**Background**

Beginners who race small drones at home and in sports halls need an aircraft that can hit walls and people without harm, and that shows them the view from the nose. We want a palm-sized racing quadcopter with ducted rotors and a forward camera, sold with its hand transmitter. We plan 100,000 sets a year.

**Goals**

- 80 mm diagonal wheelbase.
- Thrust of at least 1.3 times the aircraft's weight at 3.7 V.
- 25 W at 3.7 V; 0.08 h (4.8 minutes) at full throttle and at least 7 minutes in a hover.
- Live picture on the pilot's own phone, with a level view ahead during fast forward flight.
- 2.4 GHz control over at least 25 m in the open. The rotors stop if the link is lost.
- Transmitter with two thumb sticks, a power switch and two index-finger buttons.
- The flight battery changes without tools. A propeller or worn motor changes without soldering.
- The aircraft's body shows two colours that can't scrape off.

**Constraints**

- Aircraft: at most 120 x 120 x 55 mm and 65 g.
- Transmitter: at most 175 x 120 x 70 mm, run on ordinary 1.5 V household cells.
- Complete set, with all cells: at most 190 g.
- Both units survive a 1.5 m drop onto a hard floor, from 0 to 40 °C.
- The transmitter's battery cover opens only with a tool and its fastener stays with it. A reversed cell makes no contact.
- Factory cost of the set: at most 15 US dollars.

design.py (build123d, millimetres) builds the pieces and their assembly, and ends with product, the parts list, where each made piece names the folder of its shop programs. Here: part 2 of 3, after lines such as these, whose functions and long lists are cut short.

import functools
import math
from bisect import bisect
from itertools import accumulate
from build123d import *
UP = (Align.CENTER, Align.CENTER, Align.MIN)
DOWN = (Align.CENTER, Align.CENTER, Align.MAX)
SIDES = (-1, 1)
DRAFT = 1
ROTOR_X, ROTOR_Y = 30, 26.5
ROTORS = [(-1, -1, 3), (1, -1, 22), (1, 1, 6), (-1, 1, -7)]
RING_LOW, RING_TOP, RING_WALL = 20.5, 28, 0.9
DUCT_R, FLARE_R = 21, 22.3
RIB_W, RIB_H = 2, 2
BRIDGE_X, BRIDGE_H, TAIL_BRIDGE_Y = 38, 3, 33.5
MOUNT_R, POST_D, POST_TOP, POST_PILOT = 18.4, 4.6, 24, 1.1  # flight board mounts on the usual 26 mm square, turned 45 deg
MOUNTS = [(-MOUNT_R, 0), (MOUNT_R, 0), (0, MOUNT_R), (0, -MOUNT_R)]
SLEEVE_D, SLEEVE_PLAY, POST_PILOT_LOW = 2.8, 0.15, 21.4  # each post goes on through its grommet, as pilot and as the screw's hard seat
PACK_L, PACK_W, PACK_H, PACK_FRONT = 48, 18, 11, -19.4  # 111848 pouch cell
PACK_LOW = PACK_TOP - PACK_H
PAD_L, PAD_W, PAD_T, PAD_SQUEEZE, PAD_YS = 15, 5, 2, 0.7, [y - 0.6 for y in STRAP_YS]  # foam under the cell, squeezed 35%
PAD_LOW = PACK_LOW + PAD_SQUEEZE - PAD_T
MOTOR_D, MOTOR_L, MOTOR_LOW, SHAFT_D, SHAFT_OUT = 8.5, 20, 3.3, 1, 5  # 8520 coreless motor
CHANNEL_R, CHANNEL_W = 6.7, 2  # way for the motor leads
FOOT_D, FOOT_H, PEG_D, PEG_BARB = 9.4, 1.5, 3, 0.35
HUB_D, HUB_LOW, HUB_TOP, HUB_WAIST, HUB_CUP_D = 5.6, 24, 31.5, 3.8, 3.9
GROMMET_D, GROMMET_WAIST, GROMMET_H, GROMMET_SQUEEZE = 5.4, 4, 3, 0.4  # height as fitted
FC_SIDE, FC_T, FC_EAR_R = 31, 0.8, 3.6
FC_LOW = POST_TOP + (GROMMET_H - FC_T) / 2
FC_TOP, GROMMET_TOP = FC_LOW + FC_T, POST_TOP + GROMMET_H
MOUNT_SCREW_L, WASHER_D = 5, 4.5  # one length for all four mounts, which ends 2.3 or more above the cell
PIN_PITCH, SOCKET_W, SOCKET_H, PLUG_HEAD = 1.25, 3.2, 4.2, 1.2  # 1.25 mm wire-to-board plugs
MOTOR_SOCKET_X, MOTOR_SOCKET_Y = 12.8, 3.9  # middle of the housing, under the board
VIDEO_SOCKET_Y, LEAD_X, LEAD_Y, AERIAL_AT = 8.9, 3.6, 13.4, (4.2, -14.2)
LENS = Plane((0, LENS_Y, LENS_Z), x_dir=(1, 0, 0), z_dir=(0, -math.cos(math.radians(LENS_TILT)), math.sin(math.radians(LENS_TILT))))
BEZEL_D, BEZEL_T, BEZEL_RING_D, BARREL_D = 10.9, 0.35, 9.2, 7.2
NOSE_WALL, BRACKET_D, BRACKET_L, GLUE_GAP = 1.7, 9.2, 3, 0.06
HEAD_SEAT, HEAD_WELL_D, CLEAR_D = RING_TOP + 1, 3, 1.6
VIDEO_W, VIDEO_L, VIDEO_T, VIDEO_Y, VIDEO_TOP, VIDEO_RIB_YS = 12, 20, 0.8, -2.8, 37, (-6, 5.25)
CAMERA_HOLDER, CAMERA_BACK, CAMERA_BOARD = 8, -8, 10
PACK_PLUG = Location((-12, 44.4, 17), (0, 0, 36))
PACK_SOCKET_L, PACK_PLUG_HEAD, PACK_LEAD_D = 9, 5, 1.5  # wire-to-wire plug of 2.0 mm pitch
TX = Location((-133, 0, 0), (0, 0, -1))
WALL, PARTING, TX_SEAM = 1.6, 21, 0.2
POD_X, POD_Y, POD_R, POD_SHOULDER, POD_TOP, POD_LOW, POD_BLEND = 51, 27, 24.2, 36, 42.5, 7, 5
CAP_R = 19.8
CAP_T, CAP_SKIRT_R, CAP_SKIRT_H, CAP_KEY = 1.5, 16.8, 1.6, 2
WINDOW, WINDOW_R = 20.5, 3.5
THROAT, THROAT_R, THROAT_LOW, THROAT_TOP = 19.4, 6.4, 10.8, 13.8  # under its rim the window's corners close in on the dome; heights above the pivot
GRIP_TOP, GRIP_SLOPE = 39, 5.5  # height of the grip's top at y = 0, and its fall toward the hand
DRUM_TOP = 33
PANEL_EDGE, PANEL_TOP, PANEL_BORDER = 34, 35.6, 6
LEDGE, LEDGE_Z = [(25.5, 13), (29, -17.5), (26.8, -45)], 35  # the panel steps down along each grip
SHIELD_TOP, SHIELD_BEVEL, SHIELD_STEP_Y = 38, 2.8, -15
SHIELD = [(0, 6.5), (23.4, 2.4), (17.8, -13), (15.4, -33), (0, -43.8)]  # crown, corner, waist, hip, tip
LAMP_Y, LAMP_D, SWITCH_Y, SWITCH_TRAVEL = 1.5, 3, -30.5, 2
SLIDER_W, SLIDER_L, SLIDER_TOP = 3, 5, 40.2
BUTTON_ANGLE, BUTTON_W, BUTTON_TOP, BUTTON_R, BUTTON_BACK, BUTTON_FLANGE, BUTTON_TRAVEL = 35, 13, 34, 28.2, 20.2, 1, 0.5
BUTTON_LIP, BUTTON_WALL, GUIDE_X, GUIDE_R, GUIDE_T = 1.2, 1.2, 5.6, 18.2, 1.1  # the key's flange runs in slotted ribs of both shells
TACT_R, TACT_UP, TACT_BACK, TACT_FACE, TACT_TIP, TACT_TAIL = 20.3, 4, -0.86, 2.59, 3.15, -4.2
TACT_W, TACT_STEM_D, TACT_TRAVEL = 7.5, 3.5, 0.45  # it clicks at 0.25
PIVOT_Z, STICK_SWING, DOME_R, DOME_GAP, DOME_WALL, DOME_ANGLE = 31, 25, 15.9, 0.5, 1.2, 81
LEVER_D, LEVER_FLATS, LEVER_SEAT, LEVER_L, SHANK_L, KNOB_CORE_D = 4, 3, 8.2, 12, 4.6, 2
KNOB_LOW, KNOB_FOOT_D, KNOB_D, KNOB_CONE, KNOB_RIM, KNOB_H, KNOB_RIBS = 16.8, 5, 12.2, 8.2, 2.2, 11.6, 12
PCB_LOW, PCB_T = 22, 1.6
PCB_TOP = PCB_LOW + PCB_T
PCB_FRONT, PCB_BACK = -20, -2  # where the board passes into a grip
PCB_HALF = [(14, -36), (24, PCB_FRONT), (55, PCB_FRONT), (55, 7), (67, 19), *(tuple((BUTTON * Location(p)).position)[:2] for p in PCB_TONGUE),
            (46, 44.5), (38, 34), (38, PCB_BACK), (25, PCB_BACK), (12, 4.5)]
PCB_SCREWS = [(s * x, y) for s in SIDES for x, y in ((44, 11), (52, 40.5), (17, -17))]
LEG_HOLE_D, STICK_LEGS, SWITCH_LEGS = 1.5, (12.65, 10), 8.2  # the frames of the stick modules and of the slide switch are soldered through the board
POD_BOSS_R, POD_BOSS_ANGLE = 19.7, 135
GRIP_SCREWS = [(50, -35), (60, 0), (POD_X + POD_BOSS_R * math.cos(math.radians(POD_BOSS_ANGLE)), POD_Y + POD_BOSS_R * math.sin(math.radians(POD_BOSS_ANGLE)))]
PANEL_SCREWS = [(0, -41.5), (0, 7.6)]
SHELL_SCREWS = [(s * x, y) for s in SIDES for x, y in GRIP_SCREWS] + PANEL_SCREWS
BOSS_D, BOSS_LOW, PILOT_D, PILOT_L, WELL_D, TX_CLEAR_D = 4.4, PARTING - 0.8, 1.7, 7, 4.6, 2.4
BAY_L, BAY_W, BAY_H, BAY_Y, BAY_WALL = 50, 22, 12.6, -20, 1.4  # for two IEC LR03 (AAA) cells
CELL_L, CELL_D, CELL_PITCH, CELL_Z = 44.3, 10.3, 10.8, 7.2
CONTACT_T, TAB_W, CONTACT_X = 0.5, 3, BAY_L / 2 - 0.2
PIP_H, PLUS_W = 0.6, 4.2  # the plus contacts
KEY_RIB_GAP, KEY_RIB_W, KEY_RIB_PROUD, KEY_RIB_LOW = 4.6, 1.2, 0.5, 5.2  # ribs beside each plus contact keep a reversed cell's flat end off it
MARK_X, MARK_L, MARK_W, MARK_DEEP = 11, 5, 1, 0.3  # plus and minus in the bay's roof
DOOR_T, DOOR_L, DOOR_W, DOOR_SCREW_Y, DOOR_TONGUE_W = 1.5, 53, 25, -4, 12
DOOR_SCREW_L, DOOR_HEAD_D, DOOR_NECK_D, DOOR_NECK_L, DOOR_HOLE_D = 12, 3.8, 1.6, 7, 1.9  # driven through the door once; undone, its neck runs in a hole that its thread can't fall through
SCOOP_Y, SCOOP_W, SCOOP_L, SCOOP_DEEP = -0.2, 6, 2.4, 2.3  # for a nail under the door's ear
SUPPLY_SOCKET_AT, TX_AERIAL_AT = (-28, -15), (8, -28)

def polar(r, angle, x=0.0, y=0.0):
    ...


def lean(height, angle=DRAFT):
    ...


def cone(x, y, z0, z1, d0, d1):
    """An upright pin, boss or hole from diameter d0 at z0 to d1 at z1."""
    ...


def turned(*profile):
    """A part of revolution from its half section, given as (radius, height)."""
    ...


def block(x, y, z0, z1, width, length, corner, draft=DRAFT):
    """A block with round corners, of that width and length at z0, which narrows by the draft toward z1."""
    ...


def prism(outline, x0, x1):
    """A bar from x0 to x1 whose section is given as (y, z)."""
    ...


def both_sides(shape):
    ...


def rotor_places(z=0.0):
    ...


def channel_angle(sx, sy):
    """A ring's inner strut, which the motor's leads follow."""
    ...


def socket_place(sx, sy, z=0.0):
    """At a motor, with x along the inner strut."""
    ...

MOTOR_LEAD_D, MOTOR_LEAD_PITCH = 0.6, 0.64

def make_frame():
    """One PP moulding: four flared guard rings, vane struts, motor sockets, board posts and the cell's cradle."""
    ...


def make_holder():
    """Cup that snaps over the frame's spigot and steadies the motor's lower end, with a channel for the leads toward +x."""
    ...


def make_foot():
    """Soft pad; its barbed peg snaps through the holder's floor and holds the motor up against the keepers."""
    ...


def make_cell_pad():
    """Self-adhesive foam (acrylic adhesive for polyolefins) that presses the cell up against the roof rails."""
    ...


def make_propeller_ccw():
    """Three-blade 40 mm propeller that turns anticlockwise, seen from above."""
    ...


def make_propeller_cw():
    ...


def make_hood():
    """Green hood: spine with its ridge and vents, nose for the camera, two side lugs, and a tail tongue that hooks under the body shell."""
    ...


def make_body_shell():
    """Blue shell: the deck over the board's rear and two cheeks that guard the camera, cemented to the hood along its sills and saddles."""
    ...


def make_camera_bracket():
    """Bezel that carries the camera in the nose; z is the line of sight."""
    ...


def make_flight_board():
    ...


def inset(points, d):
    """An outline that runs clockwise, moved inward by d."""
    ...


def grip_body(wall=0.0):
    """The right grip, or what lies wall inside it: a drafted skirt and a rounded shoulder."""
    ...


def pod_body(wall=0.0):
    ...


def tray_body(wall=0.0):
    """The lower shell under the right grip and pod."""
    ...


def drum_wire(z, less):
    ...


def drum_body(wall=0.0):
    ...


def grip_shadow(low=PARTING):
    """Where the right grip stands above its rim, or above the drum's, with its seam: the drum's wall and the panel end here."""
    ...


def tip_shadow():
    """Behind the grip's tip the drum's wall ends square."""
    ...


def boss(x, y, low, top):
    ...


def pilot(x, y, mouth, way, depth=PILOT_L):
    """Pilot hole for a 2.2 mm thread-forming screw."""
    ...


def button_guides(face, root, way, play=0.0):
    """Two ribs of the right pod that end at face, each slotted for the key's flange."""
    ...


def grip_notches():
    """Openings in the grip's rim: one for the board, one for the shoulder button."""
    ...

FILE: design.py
@functools.cache
def make_right_grip():
    """Cover of the right grip with its stick pod."""
    with BuildPart() as cover:
        add(grip_body())
        add(pod_body())
        fillet(cover.edges(Select.NEW).filter_by_position(Axis.Z, PARTING + 1, POD_TOP), POD_BLEND)
        add([grip_body(WALL), pod_body(WALL)], mode=Mode.SUBTRACT)
        for x, y in GRIP_SCREWS[:2]:
            add(boss(x, y, BOSS_LOW, GRIP_TOP + lean(y, GRIP_SLOPE) - WALL / 2))
        roof = POD_TOP - CAP_T - WALL + 0.2
        add(boss(*GRIP_SCREWS[2], BOSS_LOW, roof))
        add(block(POD_BOSS_R + BOSS_D / 2, 0, PARTING, roof, BOSS_D, BOSS_D - 0.2, 0.3, -0.6 * DRAFT).moved(Location((POD_X, POD_Y, 0), (0, 0, POD_BOSS_ANGLE))) & pod_body(WALL / 2))  # web to the wall
        add(button_guides(BUTTON_TOP + 0.2, roof, 1) & pod_body(WALL / 2))
        add([pilot(x, y, BOSS_LOW, 1, 12) for x, y in GRIP_SCREWS], mode=Mode.SUBTRACT)
        with Locations((POD_X, POD_Y, POD_TOP)):  # seat of the pod cap, with a key notch
            Cylinder(CAP_R + 0.15, CAP_T, align=DOWN, mode=Mode.SUBTRACT)
            Cylinder(CAP_SKIRT_R + 2 * GLUE_GAP, CAP_T + WALL + 1, align=DOWN, mode=Mode.SUBTRACT)
            with Locations((0, CAP_SKIRT_R, 0)):
                Box(CAP_KEY + 0.2, CAP_KEY + 0.2, CAP_T + WALL + 1, align=DOWN, mode=Mode.SUBTRACT)
        add(grip_notches(), mode=Mode.SUBTRACT)
    return cover.part


@functools.cache
def make_left_grip():
    with BuildPart() as cover:
        add(make_right_grip())
        mirror(about=Plane.YZ, mode=Mode.REPLACE)
    return cover.part


def door_plan(more):
    with BuildSketch() as plan:
        with Locations((0, BAY_Y)):
            RectangleRounded(DOOR_L + 2 * more, DOOR_W + 2 * more, 0.6 + more)
        with Locations((0, DOOR_SCREW_Y - 2)):
            SlotOverall(10 + 2 * more, 6 + 2 * more, rotation=90)
    return plan.sketch


CONTACT_SLOTS = [(sx * (CONTACT_X - CONTACT_T / 2), BAY_Y + sy * CELL_PITCH / 2) for sx in SIDES for sy in SIDES]


def nail_scoop():
    return block(0, SCOOP_Y, 0, SCOOP_DEEP, SCOOP_W, SCOOP_L, 0.8, 3 * DRAFT)


def polarity_ribs():
    """Two ribs on the bay's end wall beside each plus contact."""
    front, back = CONTACT_X - CONTACT_T - PIP_H - KEY_RIB_PROUD, (BAY_L + BAY_WALL) / 2
    return [block(sx * (front + back) / 2, BAY_Y - sx * CELL_PITCH / 2 + s * (KEY_RIB_GAP + KEY_RIB_W) / 2, BAY_H, KEY_RIB_LOW, back - front, KEY_RIB_W, 0.3, 0.6 * DRAFT) for sx in SIDES for s in SIDES]


@functools.cache
def make_lower_shell():
    """Tub of the transmitter: the centre drum with the cell bay, a tray under each grip, board posts and screw wells."""
    with BuildPart() as shell:
        add([drum_body(), *both_sides(tray_body())])
        add([drum_body(WALL), *both_sides(tray_body(WALL))], mode=Mode.SUBTRACT)
        add([*both_sides(grip_shadow()), *both_sides(tip_shadow())], mode=Mode.SUBTRACT)
    with BuildPart() as inner:
        add([cone(x, y, 0, PARTING, WELL_D + 2.4 + 2 * lean(PARTING), WELL_D + 2.4) for x, y in SHELL_SCREWS])
        add([cone(x, y, 0 if abs(x) > BAY_L / 2 else BAY_H + 1, PCB_LOW, BOSS_D + 0.4, BOSS_D) for x, y in PCB_SCREWS])
        with BuildSketch():
            with Locations((0, BAY_Y)):
                RectangleRounded(BAY_L + 2 * BAY_WALL + 0.4, BAY_W + 2 * BAY_WALL + 0.4, 1)
        extrude(amount=BAY_H + BAY_WALL, taper=DRAFT)
        extrude(door_plan(BAY_WALL), 2 * DOOR_T)
        add([cone(0, DOOR_SCREW_Y, 0, DOOR_SCREW_L + 2, BOSS_D + 0.5, BOSS_D), block(0, DOOR_SCREW_Y - 3, 0, DOOR_SCREW_L, BAY_WALL, 3, 0.2, 0.6 * DRAFT)])
        add(block(0, SCOOP_Y, 0, SCOOP_DEEP + BAY_WALL, SCOOP_W + 2 * BAY_WALL, SCOOP_L + 2 * BAY_WALL, 1.5))
        add(both_sides(button_guides(PARTING, POD_LOW, -1, BUTTON_TRAVEL)))
        add(drum_body(WALL / 2).fuse(*both_sides(tray_body(WALL / 2)), *[cone(x, y, PARTING, PCB_LOW, 2 * BOSS_D, 2 * BOSS_D) for x, y in PCB_SCREWS]), mode=Mode.INTERSECT)
    with BuildPart() as lower:
        add([shell.part, inner.part])
        for x, y in SHELL_SCREWS:
            add([cone(x, y, 0, BOSS_LOW - WALL, WELL_D + 2 * lean(BOSS_LOW, 0.6), WELL_D), cone(x, y, BOSS_LOW - WALL, BOSS_LOW, TX_CLEAR_D, TX_CLEAR_D),
                 cone(x, y, BOSS_LOW, PARTING, BOSS_D + 0.2, BOSS_D + 0.5)], mode=Mode.SUBTRACT)
        add([pilot(x, y, PCB_LOW, -1, 12 if abs(x) > BAY_L / 2 else PILOT_L) for x, y in PCB_SCREWS], mode=Mode.SUBTRACT)
        add([cone(0, DOOR_SCREW_Y, DOOR_T, DOOR_NECK_L - 0.4, TX_CLEAR_D + 0.4, TX_CLEAR_D), cone(0, DOOR_SCREW_Y, DOOR_NECK_L - 0.4, DOOR_NECK_L, TX_CLEAR_D, PILOT_D),
             pilot(0, DOOR_SCREW_Y, DOOR_NECK_L, 1, DOOR_SCREW_L + 0.7 - DOOR_NECK_L)], mode=Mode.SUBTRACT)
        with BuildSketch():
            with Locations((0, BAY_Y)):
                Rectangle(BAY_L, BAY_W + 0.4)
        extrude(amount=BAY_H, taper=0.6 * DRAFT, mode=Mode.SUBTRACT)
        add(polarity_ribs())
        with BuildSketch(Plane.XY.offset(BAY_H)):
            with Locations(*[(sx * MARK_X, BAY_Y + sy * CELL_PITCH / 2) for sx in SIDES for sy in SIDES]):
                Rectangle(MARK_W, MARK_L)
            with Locations(*[(s * MARK_X, BAY_Y - s * CELL_PITCH / 2) for s in SIDES]):
                Rectangle(MARK_L, MARK_W)
        extrude(amount=MARK_DEEP, mode=Mode.SUBTRACT)
        extrude(door_plan(0.2), DOOR_T, mode=Mode.SUBTRACT)
        add(nail_scoop(), mode=Mode.SUBTRACT)
        with Locations((0, BAY_Y - DOOR_W / 2 - 0.5, DOOR_T)):  # window for the door's tongue
            Box(DOOR_TONGUE_W + 0.6, 5, DOOR_T + 0.1, align=UP, mode=Mode.SUBTRACT)
        with Locations(*[(x, y, BAY_H + BAY_WALL) for x, y in CONTACT_SLOTS]):
            Box(CONTACT_T, TAB_W - 0.1, BAY_WALL, align=DOWN, mode=Mode.SUBTRACT)
    return lower.part


def shield_wire(z, less):
    right = SHIELD[1:4]
    outline = inset([SHIELD[0], *right, SHIELD[4], *[(-x, y) for x, y in right[::-1]]], less)
    p = [Vector(x, y, z) for x, y in outline]
    return Wire([Edge.make_three_point_arc(p[7], p[0], p[1]), Edge.make_three_point_arc(*p[1:4]), Edge.make_line(p[3], p[4]), Edge.make_line(p[4], p[5]), Edge.make_three_point_arc(*p[5:8])])


@functools.cache
def panel_body(wall=0.0):
    plate = Solid.make_loft([drum_wire(DRUM_TOP - wall, 1.2 * wall), drum_wire(PANEL_EDGE - (PANEL_EDGE - DRUM_TOP) * wall / WALL, 0.04 + 1.2 * wall), drum_wire(PANEL_TOP - wall, PANEL_BORDER + wall)], ruled=True)
    sunk = 0.5
    return plate.fuse(Solid.make_loft([shield_wire(PANEL_TOP - wall - sunk, 0.6 * wall - sunk), shield_wire(SHIELD_TOP - wall, SHIELD_BEVEL + 0.4 * wall)], ruled=True))


@functools.cache
def make_centre_panel():
    """Lid of the drum with its raised shield, the lamp's hole and the power slider's slot."""
    with BuildPart() as bosses:
        add([boss(x, y, BOSS_LOW, SHIELD_TOP) for x, y in PANEL_SCREWS])
        add(panel_body(WALL / 2).fuse(drum_body()), mode=Mode.INTERSECT)
    with BuildPart() as panel:
        add(panel_body())
        add(panel_body(WALL), mode=Mode.SUBTRACT)
        add(bosses.part)
        add([pilot(x, y, BOSS_LOW, 1, 12) for x, y in PANEL_SCREWS], mode=Mode.SUBTRACT)
        add(both_sides(grip_shadow(DRUM_TOP)), mode=Mode.SUBTRACT)
        with BuildSketch(Plane.XY.offset(LEDGE_Z)):
            Polygon(*LEDGE, (POD_X, LEDGE[-1][1]), (POD_X, LEDGE[0][1]), align=None)
            mirror(about=Plane.YZ)
        extrude(amount=PANEL_TOP - LEDGE_Z + 0.1, dir=(0, 0, 1), taper=-50, mode=Mode.SUBTRACT)
        with Locations((0, SHIELD_STEP_Y - 40, SHIELD_TOP)):  # the shield steps down round the slider
            Cylinder(40, 0.4, align=DOWN, mode=Mode.SUBTRACT)
        with Locations((0, LAMP_Y, SHIELD_TOP)):
            CounterSinkHole(LAMP_D / 2 + 0.2, LAMP_D / 2 + 0.6, 2 * WALL, 90)
        with Locations((0, SWITCH_Y, SHIELD_TOP)):
            Box(SLIDER_W + SWITCH_TRAVEL + 0.8, SLIDER_L + 0.6, 2 * WALL, align=DOWN, mode=Mode.SUBTRACT)
    return panel.part


def stick_window():
    """Square at the cap's face, and a funnel below it that follows the knob's shank."""
    top = DOME_R + 2
    waist = lean(top - THROAT_TOP, 1.5 * DRAFT)
    with BuildPart() as window:
        for z, side, corner in ((THROAT_LOW, THROAT, THROAT_R), (THROAT_TOP, WINDOW, WINDOW_R), (top, WINDOW + 2 * waist, WINDOW_R + waist)):
            with BuildSketch(Plane.XY.offset(z)):
                RectangleRounded(side, side, corner)
        loft(ruled=True)
    return window.part


@functools.cache
def make_pod_cap():
    """Domed cap with the stick's square window; its origin is the stick's pivot."""
    top, inner = POD_TOP - PIVOT_Z, DOME_R + DOME_GAP
    with BuildPart() as cap:
        with Locations((0, 0, top)):
            Cylinder(CAP_R, CAP_T, align=DOWN)
            Cylinder(CAP_SKIRT_R, CAP_T + CAP_SKIRT_H, align=DOWN)
        chamfer(cap.edges().sort_by(Axis.Z)[0], 0.3)
        with Locations((0, CAP_SKIRT_R, top)):
            Box(CAP_KEY, CAP_KEY, CAP_T + CAP_SKIRT_H, align=DOWN)
        with BuildSketch(Plane.XZ):  # crown, and the bead round the rim
            with BuildLine():
                Polyline((0, inner + 0.7), (0, top), (CAP_SKIRT_R - 0.8, top))
                TangentArc((0, inner + 0.7), (CAP_SKIRT_R - 0.8, top), tangent=(1, 0))
            make_face()
            Polygon((CAP_R - 1.4, top), (CAP_R, top), (CAP_R - 0.3, top + 0.3), (CAP_R - 1.1, top + 0.3), align=None)
        revolve()
        Sphere(inner, mode=Mode.SUBTRACT)
        with Locations((0, 0, top - CAP_T)):
            Cone(CAP_SKIRT_R - 1.2, CAP_SKIRT_R - 1.4, CAP_SKIRT_H, align=DOWN, mode=Mode.SUBTRACT)
        add(stick_window(), mode=Mode.SUBTRACT)
    return cap.part


def lever_end(less=0.0):
    """The 4 mm stick lever with two flats."""
    with BuildSketch(Plane.XY.offset(LEVER_SEAT)) as end:
        Circle((LEVER_D - less) / 2)
        Rectangle(LEVER_D, LEVER_FLATS - less, mode=Mode.INTERSECT)
    return end.sketch


@functools.cache
def make_stick_dome():
    """Dome about the stick's pivot, which shuts the cap's window even with the stick in a corner."""
    with BuildPart() as dome:
        Sphere(DOME_R)
        Sphere(DOME_R - DOME_WALL, mode=Mode.SUBTRACT)
        split(bisect_by=Plane.XY.offset(DOME_R * math.cos(math.radians(DOME_ANGLE))))
        add(cone(0, 0, LEVER_SEAT, DOME_R - DOME_WALL, LEVER_D + 2.2, KNOB_FOOT_D + 3))  # boss: the lever from below, the knob's shank from above
        extrude(lever_end(0.05), KNOB_LOW - SHANK_L - LEVER_SEAT, mode=Mode.SUBTRACT)
        add(cone(0, 0, KNOB_LOW - SHANK_L, KNOB_LOW, KNOB_FOOT_D + 2 * (GLUE_GAP - lean(SHANK_L)), KNOB_FOOT_D + 2 * GLUE_GAP), mode=Mode.SUBTRACT)
    return dome.part


@functools.cache
def make_knob():
    """Ribbed knob on a 5 mm shank. Past the stick's stops, the shank bears on the pod cap's window."""
    rim = KNOB_CONE + KNOB_RIM
    with BuildPart() as knob:
        with BuildSketch(Plane.XZ):
            with BuildLine():
                core, end = KNOB_CORE_D / 2, KNOB_FOOT_D / 2 - lean(SHANK_L)
                Polyline((0, KNOB_H - 0.3), (0, rim - 1), (core - lean(rim + SHANK_L, 0.6 * DRAFT), rim - 1), (core, -SHANK_L), (end - 0.2, -SHANK_L), (end, 0.3 - SHANK_L),
                         (KNOB_FOOT_D / 2, 0), (KNOB_FOOT_D / 2 + 0.2, 2.5), (KNOB_D / 2, KNOB_CONE), (KNOB_D / 2, rim))
                RadiusArc((KNOB_D / 2, rim), (KNOB_D / 2 - 1.6, KNOB_H), -2)
                Polyline((KNOB_D / 2 - 1.6, KNOB_H), (KNOB_D / 2 - 2, KNOB_H - 0.3), (0, KNOB_H - 0.3))
            make_face()
        revolve()
        with Locations((0, 0, KNOB_CONE - 1)):
            with PolarLocations(KNOB_D / 2 + 0.7, KNOB_RIBS, 180 / KNOB_RIBS):
                Cylinder(1, KNOB_H, align=UP, mode=Mode.SUBTRACT)
    return knob.part


SLIDER_LOW, SWITCH_H, SWITCH_LEVER = PCB_TOP + 5.4, 4.7, 2


@functools.cache
def make_slider():
    """Power slider: thumb ridge, a plate that shuts the slot, and a socket on the switch's lever."""
    plate = SHIELD_TOP - WALL - 0.3 - SLIDER_LOW
    with BuildPart() as slider:
        add(block(0, 0, 0, plate - 1, SWITCH_LEVER + 2.2, SWITCH_LEVER + 2.2, 0.6, -DRAFT))
        with BuildSketch(Plane.XY.offset(plate - 1)):
            RectangleRounded(SLIDER_W + 2 * SWITCH_TRAVEL + 2, SLIDER_L + 2, 1)
        extrude(amount=1)
        add(block(0, 0, plate, SLIDER_TOP - SLIDER_LOW, SLIDER_W, SLIDER_L, 0.8, 2 * DRAFT))
        chamfer(slider.edges().group_by(Axis.Z)[-1], 0.4)
        Box(SWITCH_LEVER - 0.04, SWITCH_LEVER - 0.04, 3.3, align=UP, mode=Mode.SUBTRACT)
        add(cone(0, 0, 3.3, plate - 0.5, 1.8, 1.6), mode=Mode.SUBTRACT)
    return slider.part


BUTTON_H = BUTTON_TOP - PARTING - 0.2
BUTTON_Z = BUTTON_TOP - BUTTON_H / 2


@functools.cache
def make_shoulder_button():
    """Hollow key, trapped by its flange; it drops over the tact switch and only pushes the stem. z points out of the pod, y up."""
    depth, width, tip = BUTTON_R - BUTTON_BACK, BUTTON_W - 1.6, TACT_R + TACT_TIP + BUTTON_TRAVEL - TACT_TRAVEL - BUTTON_BACK
    room = width - 2 * BUTTON_WALL
    with BuildPart() as button:
        with BuildSketch():
            RectangleRounded(BUTTON_W, BUTTON_H + 2 * BUTTON_LIP, 0.5)
        extrude(amount=BUTTON_FLANGE)
        add(block(0, 0, BUTTON_FLANGE, depth, width, BUTTON_H, 1.5))
        fillet(button.edges().group_by(Axis.Z)[-1], 1)
        add(block(0, 0, 0, depth - BUTTON_WALL, room, BUTTON_H - 2 * BUTTON_WALL, 0.6), mode=Mode.SUBTRACT)
        add(block(0, -BUTTON_H / 2, 0, tip + 0.2, room - 0.4, BUTTON_H / 2, 0.2), mode=Mode.SUBTRACT)  # way for the switch and the board
        for size in ((TACT_STEM_D + 0.5, 1), (1, TACT_STEM_D + 0.5)):  # cross that pushes the stem
            add(block(0, 0, tip, depth - BUTTON_WALL, *size, 0.2, -DRAFT))
    return button.part


@functools.cache
def make_cell_door():
    """Door of the cell bay: a tongue at the front, a captive screw at the back."""
    with BuildPart() as door:
        extrude(door_plan(0), DOOR_T)
        with Locations((0, BAY_Y - DOOR_W / 2 - 0.3, DOOR_T)):
            Box(DOOR_TONGUE_W, 3.4, 1.2, align=UP)
        with Locations((0, BAY_Y - DOOR_W / 2 - 1.1, DOOR_T)):
            Box(DOOR_TONGUE_W, 2.2, 0.15, align=UP, mode=Mode.SUBTRACT)
        with Locations(Location((0, DOOR_SCREW_Y, 0), (180, 0, 0))):
            CounterSinkHole(DOOR_HOLE_D / 2, DOOR_HEAD_D / 2 + 0.1, DOOR_T, 90)
    return door.part


def stick_legs(side):
    return [(side * POD_X + i * STICK_LEGS[0] / 2, POD_Y + j * STICK_LEGS[1] / 2) for i in SIDES for j in SIDES]


@functools.cache
def make_transmitter_board():
    with BuildPart() as board:
        with BuildSketch() as outline:
            Polygon(*PCB_HALF, *[(-x, y) for x, y in PCB_HALF[::-1]], align=None)
            fillet(outline.vertices(), 1)
            with Locations(*PCB_SCREWS):
                Circle(TX_CLEAR_D / 2, mode=Mode.SUBTRACT)
            with Locations(*[p for s in SIDES for p in stick_legs(s)], *[(s * SWITCH_LEGS / 2, SWITCH_Y) for s in SIDES]):
                Circle(LEG_HOLE_D / 2, mode=Mode.SUBTRACT)
        extrude(amount=PCB_T)
    return board.part


# ---- Bought parts
def make_motor_can():
    """8520 motor, fixed part: rear cap with brushes, steel can, front bush and the magnet on its tube."""
    r, bush = MOTOR_D / 2, SHAFT_D / 2 + 0.02
    return turned((0, 0), (r - 0.2, 0), (r, 0.2), (r, MOTOR_L - 0.4), (r - 0.4, MOTOR_L), (bush, MOTOR_L), (bush, MOTOR_L - 2), (0.8, MOTOR_L - 2), (0.8, 6), (bush, 6), (bush, 4.3), (3.1, 4.3), (3.1, MOTOR_L - 2),
                  (1.6, MOTOR_L - 2), (1.6, MOTOR_L - 0.5), (r - 0.4, MOTOR_L - 0.5), (r - 0.4, 2.4), (bush, 2.4), (bush, 1), (0, 1))


def make_motor_rotor():
    """8520 motor, moving part: shaft, commutator disc and the winding's cup."""
    r, end = SHAFT_D / 2, MOTOR_L + SHAFT_OUT
    return turned((0, 1), (r, 1), (r, 2.6), (1, 2.6), (1, 3.2), (3.7, 3.2), (3.7, MOTOR_L - 2), (3.25, MOTOR_L - 2), (3.25, 4.2), (r, 4.2), (r, end - 0.1), (r - 0.1, end), (0, end))


def make_screw(d, length, head_d, head_h):
    """Pan-head thread-forming screw with a cross recess."""
    with BuildPart() as screw:
        add(turned((0, -length), (0.1 * d, -length), (d / 2, 0.8 * d - length), (d / 2, 0), (head_d / 2, 0), (head_d / 2, 0.58 * head_h), (0.35 * head_d, head_h), (0, head_h)))
        with Locations((0, 0, head_h)):
            for angle in (0, 90):
                Box(0.55 * head_d, 0.14 * head_d, 0.6 * head_h, rotation=(0, 0, angle), align=DOWN, mode=Mode.SUBTRACT)
    return screw.part


def make_board_screw():
    """The canopy screw's size, with a washer head that is wider than the board's hole."""
    with BuildPart() as screw:
        add(make_screw(1.4, MOUNT_SCREW_L, 2.7, 1.16))
        Cylinder(WASHER_D / 2, 0.35, align=UP)
    return screw.part


def make_door_screw():
    """Countersunk thread-forming screw, necked under its head."""
    head, neck = DOOR_HEAD_D / 2, DOOR_NECK_D / 2
    with BuildPart() as screw:
        add(turned((0, -DOOR_SCREW_L), (0.2, -DOOR_SCREW_L), (1.1, 1.7 - DOOR_SCREW_L), (1.1, -DOOR_NECK_L), (neck, -DOOR_NECK_L), (neck, neck - head - 0.1), (head, -0.1), (0, -0.1)))
        for angle in (0, 90):
            Box(1.8, 0.5, 0.8, rotation=(0, 0, angle), align=DOWN, mode=Mode.SUBTRACT)
    return screw.part


def make_grommet():
    """At its free height: the screws squeeze its lips by 15%."""
    lip, bore, low, top = (GROMMET_H - FC_T) / 2, SLEEVE_D / 2, -GROMMET_SQUEEZE / 2, GROMMET_H + GROMMET_SQUEEZE / 2
    return turned((bore, low), (GROMMET_D / 2, low), (GROMMET_D / 2, lip), (GROMMET_WAIST / 2, lip), (GROMMET_WAIST / 2, lip + FC_T), (GROMMET_D / 2, lip + FC_T), (GROMMET_D / 2, top), (bore, top))


def make_flight_cell():
    with BuildPart() as pack:
        Box(PACK_W, PACK_L, PACK_H, align=(Align.CENTER, Align.MIN, Align.MIN))
        fillet(pack.edges(), 1.2)
    return pack.part


def plug_tongue(ways, pitch, thick):
    """Section of a plug's tongue with its key, which the socket has as its pocket."""
    with BuildSketch() as tongue:
        Rectangle((ways + 0.6) * pitch, thick)
        with Locations((0, thick / 2)):
            Rectangle(pitch, 0.5)
    return tongue.sketch


def make_socket(ways, pitch=PIN_PITCH, thick=SOCKET_W, height=SOCKET_H, bore=0.0):
    with BuildPart() as socket:
        Box((ways + 0.6) * pitch + 1, thick, height, align=UP)
        extrude(plug_tongue(ways, pitch, thick - 1.2).moved(Location((0, 0, height))), -0.7 * height, mode=Mode.SUBTRACT)
        if bore:
            with GridLocations(pitch, 0, ways, 1):
                Hole(bore / 2)
    return socket.part


def make_plug(ways, pitch=PIN_PITCH, thick=SOCKET_W, height=SOCKET_H, head=PLUG_HEAD, bore=0.0):
    with BuildPart() as plug:
        Box((ways + 0.6) * pitch + 1, thick - 0.4, head, align=UP)
        extrude(plug_tongue(ways, pitch, thick - 1.2 + 0.04), -0.7 * height)
        if bore:
            with GridLocations(pitch, 0, ways, 1):
                Hole(bore / 2)
    return plug.part


def make_camera():
    """Camera module: lens in its barrel, square holder over the sensor, and board; z is the line of sight."""
    r = BARREL_D / 2
    with BuildPart() as camera:
        add(turned((0, -BRACKET_L), (r, -BRACKET_L), (r, 0.5), (r - 0.6, 0.5), (1.4, -0.2), (0, -0.2)))
        with Locations((0, 0, -2.2)):
            Sphere(2.4)
        with Locations((0, 0, -BRACKET_L)):
            Box(CAMERA_HOLDER, CAMERA_HOLDER, -CAMERA_BACK - BRACKET_L, align=DOWN)
        with Locations((0, 0, CAMERA_BACK)):
            Box(CAMERA_BOARD, CAMERA_BOARD, 1, align=DOWN)
    return camera.part


def make_video_board():
    """Wi-Fi video module: a board with a shield can under it."""
    with BuildPart() as video:
        Box(VIDEO_W, VIDEO_L, VIDEO_T, align=DOWN)
        Box(VIDEO_W - 2, VIDEO_L - 5, 2.4, align=DOWN)
    return video.part


STICK_BOX, STICK_ROOM, STICK_ROOF, YOKE_W, YOKE_H, TRUNNION_D, CROSS_PIN_D = 16, 12, 3.6, 7, 4, 3, 2  # 16 mm stick module


def swing_slot(plane, low, top):
    """What a 4 mm lever sweeps between two heights, in the given upright plane."""
    half = lambda z: LEVER_D / 2 / math.cos(math.radians(STICK_SWING)) + lean(abs(z), STICK_SWING)
    heights = [low, 0, top] if low < 0 else [low, top]
    with BuildSketch(plane) as slot:
        Polygon(*[(half(z), z) for z in heights], *[(-half(z), z) for z in heights[::-1]], align=None)
    return slot.sketch


def make_stick_frame():
    """Stick module, fixed part: frame with two potentiometers; its origin is the pivot."""
    low = PCB_TOP - PIVOT_Z
    with BuildPart() as frame:
        with Locations((0, 0, low)):
            Box(STICK_BOX, STICK_BOX, STICK_ROOF + 1 - low, align=UP)
            with Locations((STICK_BOX / 2 + 1.5, 0)):
                Box(3, 9.6, 11, align=UP)
            with Locations((0, -STICK_BOX / 2 - 1.5)):
                Box(9.6, 3, 11, align=UP)
        with Locations((0, 0, STICK_ROOF)):
            Box(STICK_ROOM, STICK_ROOM, STICK_ROOF - low - 1.5, align=DOWN, mode=Mode.SUBTRACT)
        Cylinder(TRUNNION_D / 2 + 0.03, STICK_BOX - 1, rotation=(0, 90, 0), mode=Mode.SUBTRACT)
        extrude(swing_slot(Plane.YZ, STICK_ROOF, STICK_ROOF + 1), STICK_ROOM / 2 - 0.5, both=True, mode=Mode.SUBTRACT)
    return frame.part


def make_stick_yoke():
    with BuildPart() as yoke:
        Box(STICK_ROOM - 0.1, YOKE_W, YOKE_H)
        Cylinder(TRUNNION_D / 2, STICK_BOX - 1.2, rotation=(0, 90, 0))
        extrude(swing_slot(Plane.XZ, -YOKE_H / 2, YOKE_H / 2), LEVER_D / 2 + 0.05, both=True, mode=Mode.SUBTRACT)
        Cylinder(CROSS_PIN_D / 2 + 0.03, YOKE_W, rotation=(90, 0, 0), mode=Mode.SUBTRACT)
    return yoke.part


def make_stick_lever():
    with BuildPart() as lever:
        add(cone(0, 0, -YOKE_H / 2 - 1, LEVER_SEAT, LEVER_D, LEVER_D))
        Cylinder(CROSS_PIN_D / 2, YOKE_W - 0.2, rotation=(90, 0, 0))
        extrude(lever_end(), LEVER_L - LEVER_SEAT)
    return lever.part


def make_power_switch():
    """Slide switch, 8.6 x 4.3 mm, fixed part."""
    with BuildPart() as switch:
        Box(8.6, 4.3, SWITCH_H, align=UP)
        with Locations((0, 0, 1.5)):
            Box(5 + SWITCH_TRAVEL, 3.1, SWITCH_H - 1.9, align=UP, mode=Mode.SUBTRACT)
            Box(SWITCH_LEVER + SWITCH_TRAVEL + 0.2, SWITCH_LEVER + 0.2, SWITCH_H, align=UP, mode=Mode.SUBTRACT)
    return switch.part


def make_power_switch_lever():
    with BuildPart() as lever:
        with Locations((0, 0, 1.5)):
            Box(5, 3, SWITCH_H - 1.95, align=UP)
            Box(SWITCH_LEVER, SWITCH_LEVER, SWITCH_H + 2.5, align=UP)
    return lever.part


def make_tact_switch():
    """Right-angle tact switch, fixed part: body and the two side plates of its soldered bracket."""
    with BuildPart() as switch:
        with Locations((0, -TACT_UP, TACT_BACK)):
            Box(TACT_W, TACT_UP + 3, TACT_FACE - TACT_BACK, align=(Align.CENTER, Align.MIN, Align.MIN))
        add(both_sides(prism([(-TACT_UP, TACT_BACK), (-TACT_UP, TACT_TAIL), (1 - TACT_UP, TACT_TAIL), (2, TACT_BACK)], TACT_W / 2 - 0.3, TACT_W / 2)))
        with Locations((0, 0, TACT_FACE - 0.5)):
            Cylinder(TACT_STEM_D / 2 + 0.53, 1 + TACT_TRAVEL, align=DOWN, mode=Mode.SUBTRACT)
            Cylinder(TACT_STEM_D / 2 + 0.03, 1, align=UP, mode=Mode.SUBTRACT)
    return switch.part


def make_tact_stem():
    r, collar = TACT_STEM_D / 2, TACT_FACE - 0.5
    return turned((0, collar - 1), (r + 0.5, collar - 1), (r + 0.5, collar), (r, collar), (r, TACT_TIP), (0, TACT_TIP))


def make_lamp():
    """3 mm lamp on its spacer."""
    top = SHIELD_TOP - 0.4 - PCB_TOP
    with BuildPart() as lamp:
        Cylinder(LAMP_D / 2, top, align=UP)
        fillet(lamp.edges().sort_by(Axis.Z)[-1], 1.3)
        Cylinder(1.9, top - 4.2, align=UP)
    return lamp.part


def make_cell():
    """IEC LR03 (AAA)."""
    r = CELL_D / 2
    return turned((0, 0), (r - 0.4, 0), (r, 0.5), (r, CELL_L - 1.7), (r - 0.4, CELL_L - 1.2), (1.85, CELL_L - 1.2), (1.85, CELL_L), (0, CELL_L))

CELL_SPRING_L = 2 * (CONTACT_X - CONTACT_T) - PIP_H - CELL_L


def make_contact(*poles):
    """Cell contact: for each pole a pip on a narrow leaf (+1) or a conical spring on a plate (-1), and a tab."""
    top, places = BAY_H - CELL_Z, [(k - (len(poles) - 1) / 2) * CELL_PITCH for k in range(len(poles))]
    with BuildPart() as contact:
        with BuildSketch():
            for x, pole in zip(places, poles):
                with Locations((x, top)):
                    Rectangle(PLUS_W if pole > 0 else 9, top + 4.5, align=(Align.CENTER, Align.MAX))
            with Locations((0, -4.5)):
                Rectangle(places[-1] - places[0] + PLUS_W, 2, align=(Align.CENTER, Align.MIN))
            with Locations(*[(x, top) for x in places]):
                Rectangle(TAB_W, BAY_WALL + 2, align=(Align.CENTER, Align.MIN))
        extrude(amount=-CONTACT_T)
        for x, pole in zip(places, poles):
            with Locations((x, 0)):
                add(turned((0, 0), (1.9, 0), (1.4, PIP_H), (0, PIP_H)) if pole > 0 else turned((3, 0), (3.5, 0), (2.2, CELL_SPRING_L), (1.7, CELL_SPRING_L)))
    return contact.part


# ---- Wiring
def wire(d, colour, points, place=Location()):
    """A cable on the fixed body through points, each with the way in which it runs there."""
    at = lambda p: (place * Location(tuple(p))).position
    return {"d": d, "finish": f"{colour} plastic",
            "through": [["frame", [round(v, 2) for v in at(p)], [round(v, 3) for v in (at(way) - place.position).normalized()]] for p, way in points]}


RISE, FALL, AFT, FORE = (0, 0, 1), (0, 0, -1), (0, 1, 0), (0, -1, 0)


def motor_leads(sx, sy):
    """Out under the can, up the holder's channel, along the inner strut, through its fork and up into the plug."""
    angle, plug, low, high, r, bend = channel_angle(sx, sy), FC_LOW - SOCKET_H - PLUG_HEAD, MOTOR_LOW - 0.5, RING_LOW - 0.5, CHANNEL_R - 0.8, 2.1
    out, hand, leads = (*polar(1, angle), 0), sx * sy, []
    run = [(2.5, 0, MOTOR_LOW - 0.3, (*polar(1, angle), -0.3)), (r - bend, 0, low, out), (r, 0, low + bend, RISE), (r, hand, high - bend, RISE), (r + bend, hand, high, out), (DUCT_R + RING_WALL, hand, high, out)]
    for s, colour in zip(SIDES, ("black", "white") if hand > 0 else ("red", "blue")):
        x, y = sx * MOTOR_SOCKET_X, sy * MOTOR_SOCKET_Y - s * sx * PIN_PITCH / 2
        points = [((socket_place(sx, sy) * Location((along, (s + aside) * MOTOR_LEAD_PITCH / 2, z))).position, way) for along, aside, z, way in run]
        leads.append(wire(MOTOR_LEAD_D, colour, [*points, ((x + 2.2 * sx, y + 0.5 * sy, plug - 2.2), (-sx, -0.4 * sy, 0)), ((x, y, plug), RISE)]))
    return leads


def video_leads():
    """A loop of 60 mm under the hood, so that the plug is put in with the canopy lifted."""
    front, plug, low, high, leads = VIDEO_Y - VIDEO_L / 2 + 0.8, FC_TOP + SOCKET_H + PLUG_HEAD, FC_TOP + 3, VIDEO_TOP - 3.7, []
    for k, colour in ((-1, "red"), (0, "black"), (1, "yellow")):
        left, right, end = -3.6 - k * MOTOR_LEAD_PITCH, 2.2 + k * MOTOR_LEAD_PITCH, k * PIN_PITCH
        leads.append(wire(MOTOR_LEAD_D, colour, [
            ((left, front, VIDEO_TOP - VIDEO_T), FALL), ((left, front, low + 4), FALL), ((left, front + 4, low), AFT), ((left, 2, low), AFT), (((left + right) / 2, 2 + (right - left) / 2, low), (1, 0, 0)),
            ((right, 2, low), FORE), ((right, -6, low), FORE), ((right, -6 - (high - low) / 2, (low + high) / 2), RISE), ((right, -6, high), AFT),
            ((end, VIDEO_SOCKET_Y - high + plug, high), AFT), ((end, VIDEO_SOCKET_Y, plug), FALL)]))
    return leads


def cell_leads():
    """Soldered to the contacts' tabs while the tub is empty."""
    (x, y), tab, plug, bend, leads = SUPPLY_SOCKET_AT, BAY_H + BAY_WALL + 1.5, PCB_TOP + SOCKET_H + PLUG_HEAD, 2.5, []
    for s, colour in zip(SIDES, ("black", "red")):
        lane, edge = x - s * PIN_PITCH / 2, PCB_FRONT - 2 * bend
        start = [((CONTACT_T / 2 - CONTACT_X, BAY_Y + s * CELL_PITCH / 2, tab), (-1, 0, 0))] + [((lane, BAY_Y, tab), FORE), ((lane, edge + bend, tab), FORE)] * (s > 0)
        leads.append(wire(0.8, colour, [*start, ((lane, edge, tab + bend + 0.5), RISE), ((lane, edge, plug), RISE), ((lane, edge + bend, plug + bend), AFT), ((lane, y - bend, plug + bend), AFT), ((lane, y, plug), FALL)], TX))
    return leads


def pack_leads():
    """From the cell's side round to its plug, and from the socket under the tail to the flight board."""
    at = lambda x, z: (PACK_PLUG * Location((x, 0, z))).position
    way, rear, under, leads = (*polar(1, PACK_PLUG.orientation.Z), 0), PACK_FRONT + PACK_L, FC_LOW - 0.8 * PACK_LEAD_D, []
    for s, colour in zip(SIDES, ("red", "black")):
        z, x, pin = PACK_PLUG.position.Z + s, s * LEAD_X, 0.6 * PACK_SOCKET_L
        leads.append(wire(PACK_LEAD_D, colour, [((-PACK_W / 2, rear - 4, z), (-1, 0, 0)), ((-16, rear - 1, z), (-1, 1, 0)), ((-19.2, rear + 7, z), AFT), (at(-PACK_PLUG_HEAD, s), way), (at(pin, s), way)]))
        leads.append(wire(PACK_LEAD_D, colour, [(at(pin, s), way), (at(PACK_SOCKET_L, s), way), ((0.3, 50.8, 18 + s), (1, -0.25, 0.45)), ((4.7 + 0.8 * s, 44.2, 22.2 + 0.7 * s), (-0.1, -1, 0.35)),
                                                ((x, TAIL_BRIDGE_Y + RIB_W / 2, under), FORE), ((x, MOUNT_R, under), FORE), ((x, LEAD_Y, FC_LOW - PACK_LEAD_D / 2), (0, -1, 0.15))]))
    return leads


if __name__ == "__main__":
    pivots = [TX * Location((s * POD_X, POD_Y, PIVOT_Z)) for s in SIDES]
    sticks = [pivots[0] * Rotation(STICK_SWING, 0, 0), pivots[1]]
    buttons = [TX * Location((s * POD_X, POD_Y, 0), (0, 0, 90 - s * (90 - BUTTON_ANGLE))) * Plane.YZ.location for s in SIDES]
    rotors = [Location((sx * ROTOR_X, sy * ROTOR_Y, 0), (0, 0, a)) for sx, sy, a in ROTORS]
    sockets = [Location((sx * MOTOR_SOCKET_X, sy * MOTOR_SOCKET_Y, FC_LOW), (180, 0, 90 * sy)) for sx, sy, _ in ROTORS]
    video_socket, pack_plug = Location((0, VIDEO_SOCKET_Y, FC_TOP)), PACK_PLUG * Rotation(0, -90, 0)
    switch, thumb = TX * Location((0, SWITCH_Y, PCB_TOP)), Location((SWITCH_TRAVEL / 2, 0, 0))
    supply_socket = TX * Location((*SUPPLY_SOCKET_AT, PCB_TOP))
    bay = [TX * Location((0, BAY_Y, CELL_Z), (0, 0, a)) for a in (0, 180)]
    bay_end = Plane.YZ.location * Location((0, 0, CONTACT_T - CONTACT_X))
    can, rotor, grommet, cell = make_motor_can(), make_motor_rotor(), make_grommet(), make_cell()
    canopy_screw, shell_screw = make_screw(1.4, MOUNT_SCREW_L, 2.7, 1.16), make_screw(2.2, 6.5, 4.2, 1.83)
    assembly = Compound(children=[
        Location() * make_frame(),  # Frame-1
        *[p * can for p in rotor_places(MOTOR_LOW)[0::2]],  # Motor can
        *[p * rotor for p in rotor_places(MOTOR_LOW)[0::2]],  # Motor rotor
        *[p * can for p in rotor_places(MOTOR_LOW)[1::2]],  # Motor can CW
        *[p * rotor for p in rotor_places(MOTOR_LOW)[1::2]],  # Motor rotor CW
        *[socket_place(sx, sy, FOOT_H) * make_holder() for sx, sy, _ in ROTORS],  # Motor holder
        *[p * make_foot() for p in rotor_places()],  # Foot
        *[p * Location((0, 0, HUB_LOW)) * make_propeller_ccw() for p in rotors[0::2]],  # Propeller CCW
        *[p * Location((0, 0, HUB_LOW)) * make_propeller_cw() for p in rotors[1::2]],  # Propeller CW
        Location((0, 0, FC_LOW)) * make_flight_board(),  # Flight board-1
        *[Location((x, y, POST_TOP)) * grommet for x, y in MOUNTS],  # Grommet
        Location((*MOUNTS[3], GROMMET_TOP)) * make_board_screw(),  # Board screw-1
        *[p * make_socket(2) for p in sockets],  # Motor socket
        *[p * Location((0, 0, SOCKET_H)) * make_plug(2) for p in sockets],  # Motor plug
        video_socket * make_socket(3),  # Video socket-1
        video_socket * Location((0, 0, SOCKET_H)) * make_plug(3),  # Video plug-1
        Location() * make_hood(),  # Hood-1
        Location() * make_body_shell(),  # Body shell-1
        LENS.location * make_camera_bracket(),  # Camera bracket-1
        LENS.location * make_camera(),  # Camera-1
        Location((0, VIDEO_Y, VIDEO_TOP)) * make_video_board(),  # Video board-1
        *[Location((x, y, HEAD_SEAT)) * canopy_screw for x, y in MOUNTS[:3]],  # Canopy screw
        *[Location((0, y, PAD_LOW)) * make_cell_pad() for y in PAD_YS],  # Cell pad
        Location((0, PACK_FRONT, PACK_LOW)) * make_flight_cell(),  # Flight cell-1
        pack_plug * make_plug(2, 2, 5, PACK_SOCKET_L, PACK_PLUG_HEAD, PACK_LEAD_D),  # Cell plug-1
        pack_plug * Location((0, 0, -PACK_SOCKET_L)) * make_socket(2, 2, 5, PACK_SOCKET_L, PACK_LEAD_D),  # Cell socket-1
        TX * make_lower_shell(),  # Lower shell-1
        TX * make_right_grip(),  # Right grip-1
        TX * make_left_grip(),  # Left grip-1
        TX * make_centre_panel(),  # Centre panel-1
        *[TX * Location((x, y, BOSS_LOW - WALL), (180, 0, 0)) * shell_screw for x, y in SHELL_SCREWS],  # Shell screw
        TX * Location((0, 0, PCB_LOW)) * make_transmitter_board(),  # Transmitter board-1
        *[TX * Location((x, y, PCB_TOP)) * shell_screw for x, y in PCB_SCREWS],  # Post screw
        pivots[0] * make_stick_frame(),  # Throttle frame-1
        sticks[0] * make_stick_yoke(),  # Throttle yoke-1
        sticks[0] * make_stick_lever(),  # Throttle lever-1
        pivots[1] * make_stick_frame(),  # Stick frame-1
        sticks[1] * make_stick_yoke(),  # Stick yoke-1
        sticks[1] * make_stick_lever(),  # Stick lever-1
        *[p * make_stick_dome() for p in sticks],  # Stick dome
        *[p * Location((0, 0, KNOB_LOW)) * make_knob() for p in sticks],  # Knob
        *[p * make_pod_cap() for p in pivots],  # Pod cap
        switch * make_power_switch(),  # Power switch-1
        switch * thumb * make_power_switch_lever(),  # Power switch lever-1
        switch * thumb * Location((0, 0, SLIDER_LOW - PCB_TOP)) * make_slider(),  # Slider-1
        *[p * Location((0, PCB_TOP + TACT_UP, TACT_R)) * make_tact_switch() for p in buttons],  # Tact switch
        *[p * Location((0, PCB_TOP + TACT_UP, TACT_R)) * make_tact_stem() for p in buttons],  # Tact stem
        *[p * Location((0, BUTTON_Z, BUTTON_BACK)) * make_shoulder_button() for p in buttons],  # Shoulder button
        TX * Location((0, LAMP_Y, PCB_TOP)) * make_lamp(),  # Lamp-1
        supply_socket * make_socket(2),  # Supply socket-1
        supply_socket * Location((0, 0, SOCKET_H)) * make_plug(2),  # Supply plug-1
        bay[0] * bay_end * Location((-CELL_PITCH / 2, 0, 0)) * make_contact(-1),  # Minus contact-1
        bay[0] * bay_end * Location((CELL_PITCH / 2, 0, 0)) * make_contact(1),  # Plus contact-1
        bay[1] * bay_end * make_contact(-1, 1),  # Bridge contact-1
        *[p * bay_end * Location((-CELL_PITCH / 2, 0, CELL_SPRING_L)) * cell for p in bay],  # AAA cell
        TX * make_cell_door(),  # Cell door-1
        TX * Location((0, DOOR_SCREW_Y, 0), (180, 0, 0)) * make_door_screw(),  # Door screw-1
    ])

    GREEN, BLUE, WHITE = "#55d02a plastic", "#0a5cbe plastic", "#f1efee plastic"
    MOTOR_CCW = "coreless brushed DC motor 8520, anticlockwise (black and white leads), 3.7 V 1.6 A, 45000 rpm free, 1 mm shaft"
    MOTOR_CW = "coreless brushed DC motor 8520, clockwise (red and blue leads), 3.7 V 1.6 A, 45000 rpm free, 1 mm shaft"
    THROTTLE = "two-axis throttle stick module, 16 mm, with two 10k potentiometers, a friction spring fore and aft and a centring spring across"
    STICK = "two-axis stick module, 16 mm, with two 10k potentiometers and a centring spring on each axis"
    SLIDE_SWITCH, TACT = "slide switch SPDT 12 V 0.1 A with detent, 2 mm travel", "right-angle through-hole tact switch 6 x 6, PTS645V pattern, 12 V 50 mA, with snap dome, 3.2 N"
    SOCKET_2, PLUG_2 = "board socket, 2 ways, 1.25 mm pitch, 2 A", "wire plug, 2 ways, 1.25 mm pitch, 2 A"  # PicoBlade pattern: 2 A on two ways with 28 AWG leads
    PACK_CONNECTOR = "wire-to-wire plug and socket, 2 ways, 2.0 mm pitch, solid pins 9 A, 15 A burst"
    ROTOR_NAMES = ["front right rotor", "front left rotor", "rear left rotor", "rear right rotor"]
    PROPELLERS = ["Propeller CCW-1", "Propeller CW-1", "Propeller CCW-2", "Propeller CW-2"]
    MOTORS = [(f"Motor can{hand}-{k}", f"Motor rotor{hand}-{k}") for k in (1, 2) for hand in ("", " CW")]
    STICK_AXES = [("left", "throttle", "yaw"), ("right", "pitch", "roll")]
    FRAMES, YOKES, LEVERS = ([f"Throttle {part}-1", f"Stick {part}-1"] for part in ("frame", "yoke", "lever"))
    GRIPS = ["Left grip-1", "Right grip-1"]
    ABOVE, BELOW = [0, 0, 1], [0, 0, -1]
    made = lambda name, material, finish: {name: {"folder": name.lower().replace(" ", "_"), "material": material, "finish": finish}}
    bought = lambda name, what, finish, material, grams: {name: {"bought": what, "finish": finish, "material": material, "grams": grams}}
    copies = lambda name, count: [f"{name}-{k + 1}" for k in range(count)]
    point = lambda place: [round(v, 3) for v in place.position]
    way = lambda place, *v: [round(c, 5) for c in (place * Location(v)).position - place.position]
    put = lambda names, side, travel: {"put": names, "from": side, "travel": travel}
    lens_way = list(LENS.z_dir)
    TURNS = [(2, 2, 2, 2), (4, 4, 5, 5), (4, 5, 5, 4), (4, 5, 4, 5), (2, 2, 2, 2)]
    flown = lambda parts: {name: 360 * sum(turns[k] for turns in TURNS[:parts]) for k, name in enumerate(ROTOR_NAMES)}

    product = {
        "name": "Ducted micro camera quadcopter with transmitter",
        "yearly": 100000,
        "pieces": {
            **made("Frame", "PP", "#dfe0e4 plastic"), **made("Motor holder", "PP", BLUE), **made("Foot", "TPE", "white rubber"), **made("Cell pad", "foam", "black rubber"),
            **made("Propeller CCW", "PP", GREEN), **made("Propeller CW", "PP", GREEN),
            **made("Hood", "ABS", GREEN), **made("Body shell", "ABS", BLUE), **made("Camera bracket", "ABS", GREEN),
            **made("Flight board", "FR4", "green"), **made("Transmitter board", "FR4", "green"),
            **made("Lower shell", "ABS", WHITE), **made("Right grip", "ABS", WHITE), **made("Left grip", "ABS", WHITE), **made("Centre panel", "ABS", WHITE),
            **made("Pod cap", "ABS", WHITE), **made("Stick dome", "ABS", WHITE), **made("Knob", "ABS", "chrome"),
            **made("Slider", "ABS", WHITE), **made("Shoulder button", "ABS", WHITE), **made("Cell door", "ABS", WHITE),
            **bought("Motor can", MOTOR_CCW, "nickel", "steel", 3.9), **bought("Motor rotor", MOTOR_CCW, "stainless steel", "steel", 0.9),
            **bought("Motor can CW", MOTOR_CW, "nickel", "steel", 3.9), **bought("Motor rotor CW", MOTOR_CW, "stainless steel", "steel", 0.9),
            **bought("Grommet", "rubber grommet 5.4 x 3.4, bore 2.8, for a 4 mm hole in a 0.8 mm board", "black rubber", "rubber", 0.06),
            **bought("Motor socket", SOCKET_2, "white plastic", "PA6", 0.06),
            **bought("Motor plug", PLUG_2, "white plastic", "PA6", 0.04),
            **bought("Supply socket", SOCKET_2, "white plastic", "PA6", 0.06), **bought("Supply plug", PLUG_2, "white plastic", "PA6", 0.04),
            **bought("Video socket", "board socket, 3 ways, 1.25 mm pitch, 1 A", "white plastic", "PA6", 0.08),
            **bought("Video plug", "wire plug, 3 ways, 1.25 mm pitch, 1 A", "white plastic", "PA6", 0.05),
            **bought("Camera", "camera module 0.3 MP with M7 lens, 3.3 V 0.2 W", "#1c1a1e plastic", "ABS", 1.2),
            **bought("Video board", "Wi-Fi video module 3.7 V 0.7 W with wire antenna and sleep input", "#20402c plastic", "FR4", 1.6),
            **bought("Flight cell", "LiPo pouch cell 111848, 3.7 V 750 mAh 30C, with 18 A protection circuit and its thermistor", "#12387a plastic", "plastic", 18),
            **bought("Cell plug", PACK_CONNECTOR, "white plastic", "PA6", 0.2), **bought("Cell socket", PACK_CONNECTOR, "white plastic", "PA6", 0.25),
            **bought("Stick frame", STICK, "zinc steel", "steel", 3), **bought("Stick yoke", STICK, "black plastic", "acetal (POM)", 0.4), **bought("Stick lever", STICK, "black plastic", "acetal (POM)", 0.3),
            **bought("Throttle frame", THROTTLE, "zinc steel", "steel", 3), **bought("Throttle yoke", THROTTLE, "black plastic", "acetal (POM)", 0.4), **bought("Throttle lever", THROTTLE, "black plastic", "acetal (POM)", 0.3),
            **bought("Power switch", SLIDE_SWITCH, "nickel", "steel", 0.4), **bought("Power switch lever", SLIDE_SWITCH, "black plastic", "PA6", 0.1),
            **bought("Tact switch", TACT, "nickel", "steel", 0.4), **bought("Tact stem", TACT, "black plastic", "PA6", 0.03),
            **bought("Lamp", "LED 3 mm red, 2 V 5 mA, on a 10 mm spacer", "#8a6468 plastic", "PC", 0.2),
            **bought("Minus contact", "AAA cell contact, conical spring 7 mm free, with barbed solder tab", "nickel", "spring steel", 0.5),
            **bought("Plus contact", "AAA cell contact, narrow plate with barbed solder tab", "nickel", "spring steel", 0.25),
            **bought("Bridge contact", "AAA double cell contact, plate and conical spring 7 mm free, with barbed tabs", "nickel", "spring steel", 0.8),
            "AAA cell": {"bought": "CELL AAA"},
            "Canopy screw": {"bought": f"TAPPING 1.4x{MOUNT_SCREW_L}", "finish": "blackened steel"},
            "Board screw": {"bought": f"washer-head thread-forming screw 1.4 x {MOUNT_SCREW_L}, cross recess", "finish": "blackened steel", "material": "steel", "grams": 0.13,
                            "threads": [{"male": True, "d": 1.4, "pitch": -0.63, "from": [0, 0, 0], "to": [0, 0, -MOUNT_SCREW_L]}]},
            "Shell screw": {"bought": "TAPPING 2.2x6.5"}, "Post screw": {"bought": "TAPPING 2.2x6.5"},
            "Door screw": {"bought": f"captive countersunk thread-forming screw 2.2 x {DOOR_SCREW_L}, necked, cross recess", "finish": "zinc steel", "material": "steel", "grams": 0.25,
                           "threads": [{"male": True, "d": 2.2, "pitch": -1, "from": [0, 0, -DOOR_NECK_L], "to": [0, 0, -DOOR_SCREW_L]}]},
        },
        "bodies": {
            "frame": ["Frame-1"],
            **{name: [MOTORS[k][1], PROPELLERS[k]] for k, name in enumerate(ROTOR_NAMES)},
            **{body: parts for k, (side, *_) in enumerate(STICK_AXES) for body, parts in (
                (f"{side} yoke", [YOKES[k]]), (f"{side} stick", [LEVERS[k], f"Stick dome-{k + 1}", f"Knob-{k + 1}"]), (f"{side} button", [f"Shoulder button-{k + 1}"]), (f"{side} stem", [f"Tact stem-{k + 1}"]))},
            "slider": ["Power switch lever-1", "Slider-1"],
        },
        "joins": [
            *[j for k, (stator, shaft) in enumerate(MOTORS, 1) for j in (
                [stator, "Frame-1", "press"], [f"Motor holder-{k}", "Frame-1", "snap"], [stator, f"Motor holder-{k}", "press"], [f"Foot-{k}", f"Motor holder-{k}", "snap"], [PROPELLERS[k - 1], shaft, "press"],
                [f"Motor socket-{k}", "Flight board-1", "solder"], [f"Motor plug-{k}", f"Motor socket-{k}", "press"])],
            ["Video socket-1", "Flight board-1", "solder"], ["Video plug-1", "Video socket-1", "press"], ["Body shell-1", "Hood-1", "glue"],
            ["Camera bracket-1", "Hood-1", "glue"], ["Camera-1", "Camera bracket-1", "glue"], ["Video board-1", "Hood-1", "glue"],  # camera and video board by dabs of silicone, which peel for a change
            *[[pad, "Frame-1", "glue"] for pad in copies("Cell pad", 2)],  # by their own pressure-sensitive backing
            ["Flight cell-1", "Frame-1", "snap"], ["Cell plug-1", "Cell socket-1", "press"],
            *[j for k in (0, 1) for j in (
                [FRAMES[k], "Transmitter board-1", "solder"], [f"Tact switch-{k + 1}", "Transmitter board-1", "solder"],
                [f"Stick dome-{k + 1}", LEVERS[k], "press"], [f"Knob-{k + 1}", f"Stick dome-{k + 1}", "glue"], [f"Pod cap-{k + 1}", GRIPS[k], "glue"])],
            ["Supply socket-1", "Transmitter board-1", "solder"], ["Supply plug-1", "Supply socket-1", "press"],
            ["Power switch-1", "Transmitter board-1", "solder"], ["Lamp-1", "Transmitter board-1", "solder"], ["Slider-1", "Power switch lever-1", "press"],
            *[[f"{pole} contact-1", "Lower shell-1", "press"] for pole in ("Minus", "Plus", "Bridge")],
        ],
        "joints": [  # throttle and power stay where they are set; yaw, pitch, roll and the buttons are let go, and spring back by their bought units
            *[{"name": name, "type": "hinge", "on": "frame", "moves": name, "at": point(p), "axis": [0, 0, sx * sy]} for name, p, (sx, sy, _) in zip(ROTOR_NAMES, rotor_places(HUB_LOW), ROTORS)],
            *[j for k, (side, fore, across) in enumerate(STICK_AXES) for j in (
                {"name": fore, "type": "hinge", "on": "frame", "moves": f"{side} yoke", "at": point(pivots[k]), "axis": way(TX, -1, 0, 0),
                 "range": [-k * STICK_SWING, (2 - k) * STICK_SWING], "holds_by": [YOKES[k], FRAMES[k]] if fore == "throttle" else "hand"},
                {"name": across, "type": "hinge", "on": f"{side} yoke", "moves": f"{side} stick", "at": point(pivots[k]), "axis": way(sticks[k], 0, 1, 0),
                 "range": [-STICK_SWING, STICK_SWING], "holds_by": "hand"},
                *({"name": f"{side} {part}", "type": "slide", "on": "frame", "moves": f"{side} {part}", "at": point(buttons[k] * Location((0, BUTTON_Z, TACT_R + TACT_FACE))), "axis": way(buttons[k], 0, 0, -1),
                   "range": [0, travel], "holds_by": "hand"} for part, travel in (("button", BUTTON_TRAVEL), ("stem", TACT_TRAVEL))))],
            {"name": "power", "type": "slide", "on": "frame", "moves": "slider", "at": point(switch * Location((0, 0, 3))), "axis": way(TX, -1, 0, 0), "range": [0, SWITCH_TRAVEL], "holds_by": ["Power switch lever-1", "Power switch-1"]},
        ],
        "stops": [
            *[s for k, (side, fore, across) in enumerate(STICK_AXES) for end in (0, 1) for s in (
                {"joint": fore, "at": (2 * end - k) * STICK_SWING, "between": [LEVERS[k], FRAMES[k]]},
                {"joint": across, "at": (2 * end - 1) * STICK_SWING, "between": [LEVERS[k], YOKES[k]]},
                {"joint": f"{side} button", "at": end * BUTTON_TRAVEL, "between": [f"Shoulder button-{k + 1}", f"Tact stem-{k + 1}" if end else GRIPS[k]]},
                {"joint": f"{side} stem", "at": end * TACT_TRAVEL, "between": [f"Tact stem-{k + 1}", f"Tact switch-{k + 1}"]})],
            *[{"joint": "power", "at": at, "between": ["Power switch lever-1", "Power switch-1"]} for at in (0, SWITCH_TRAVEL)],
        ],
        "followers": [{"joint": f"{side} stem", "between": [f"Tact stem-{k + 1}", f"Shoulder button-{k + 1}"], "toward": -1} for k, (side, *_) in enumerate(STICK_AXES)],
        "drives": [{"joint": name, "by": list(MOTORS[k]), "rated": 0.001, "peak": 0.003, "speed": 31000 * 6} for k, name in enumerate(ROTOR_NAMES)],
        "balances": True,
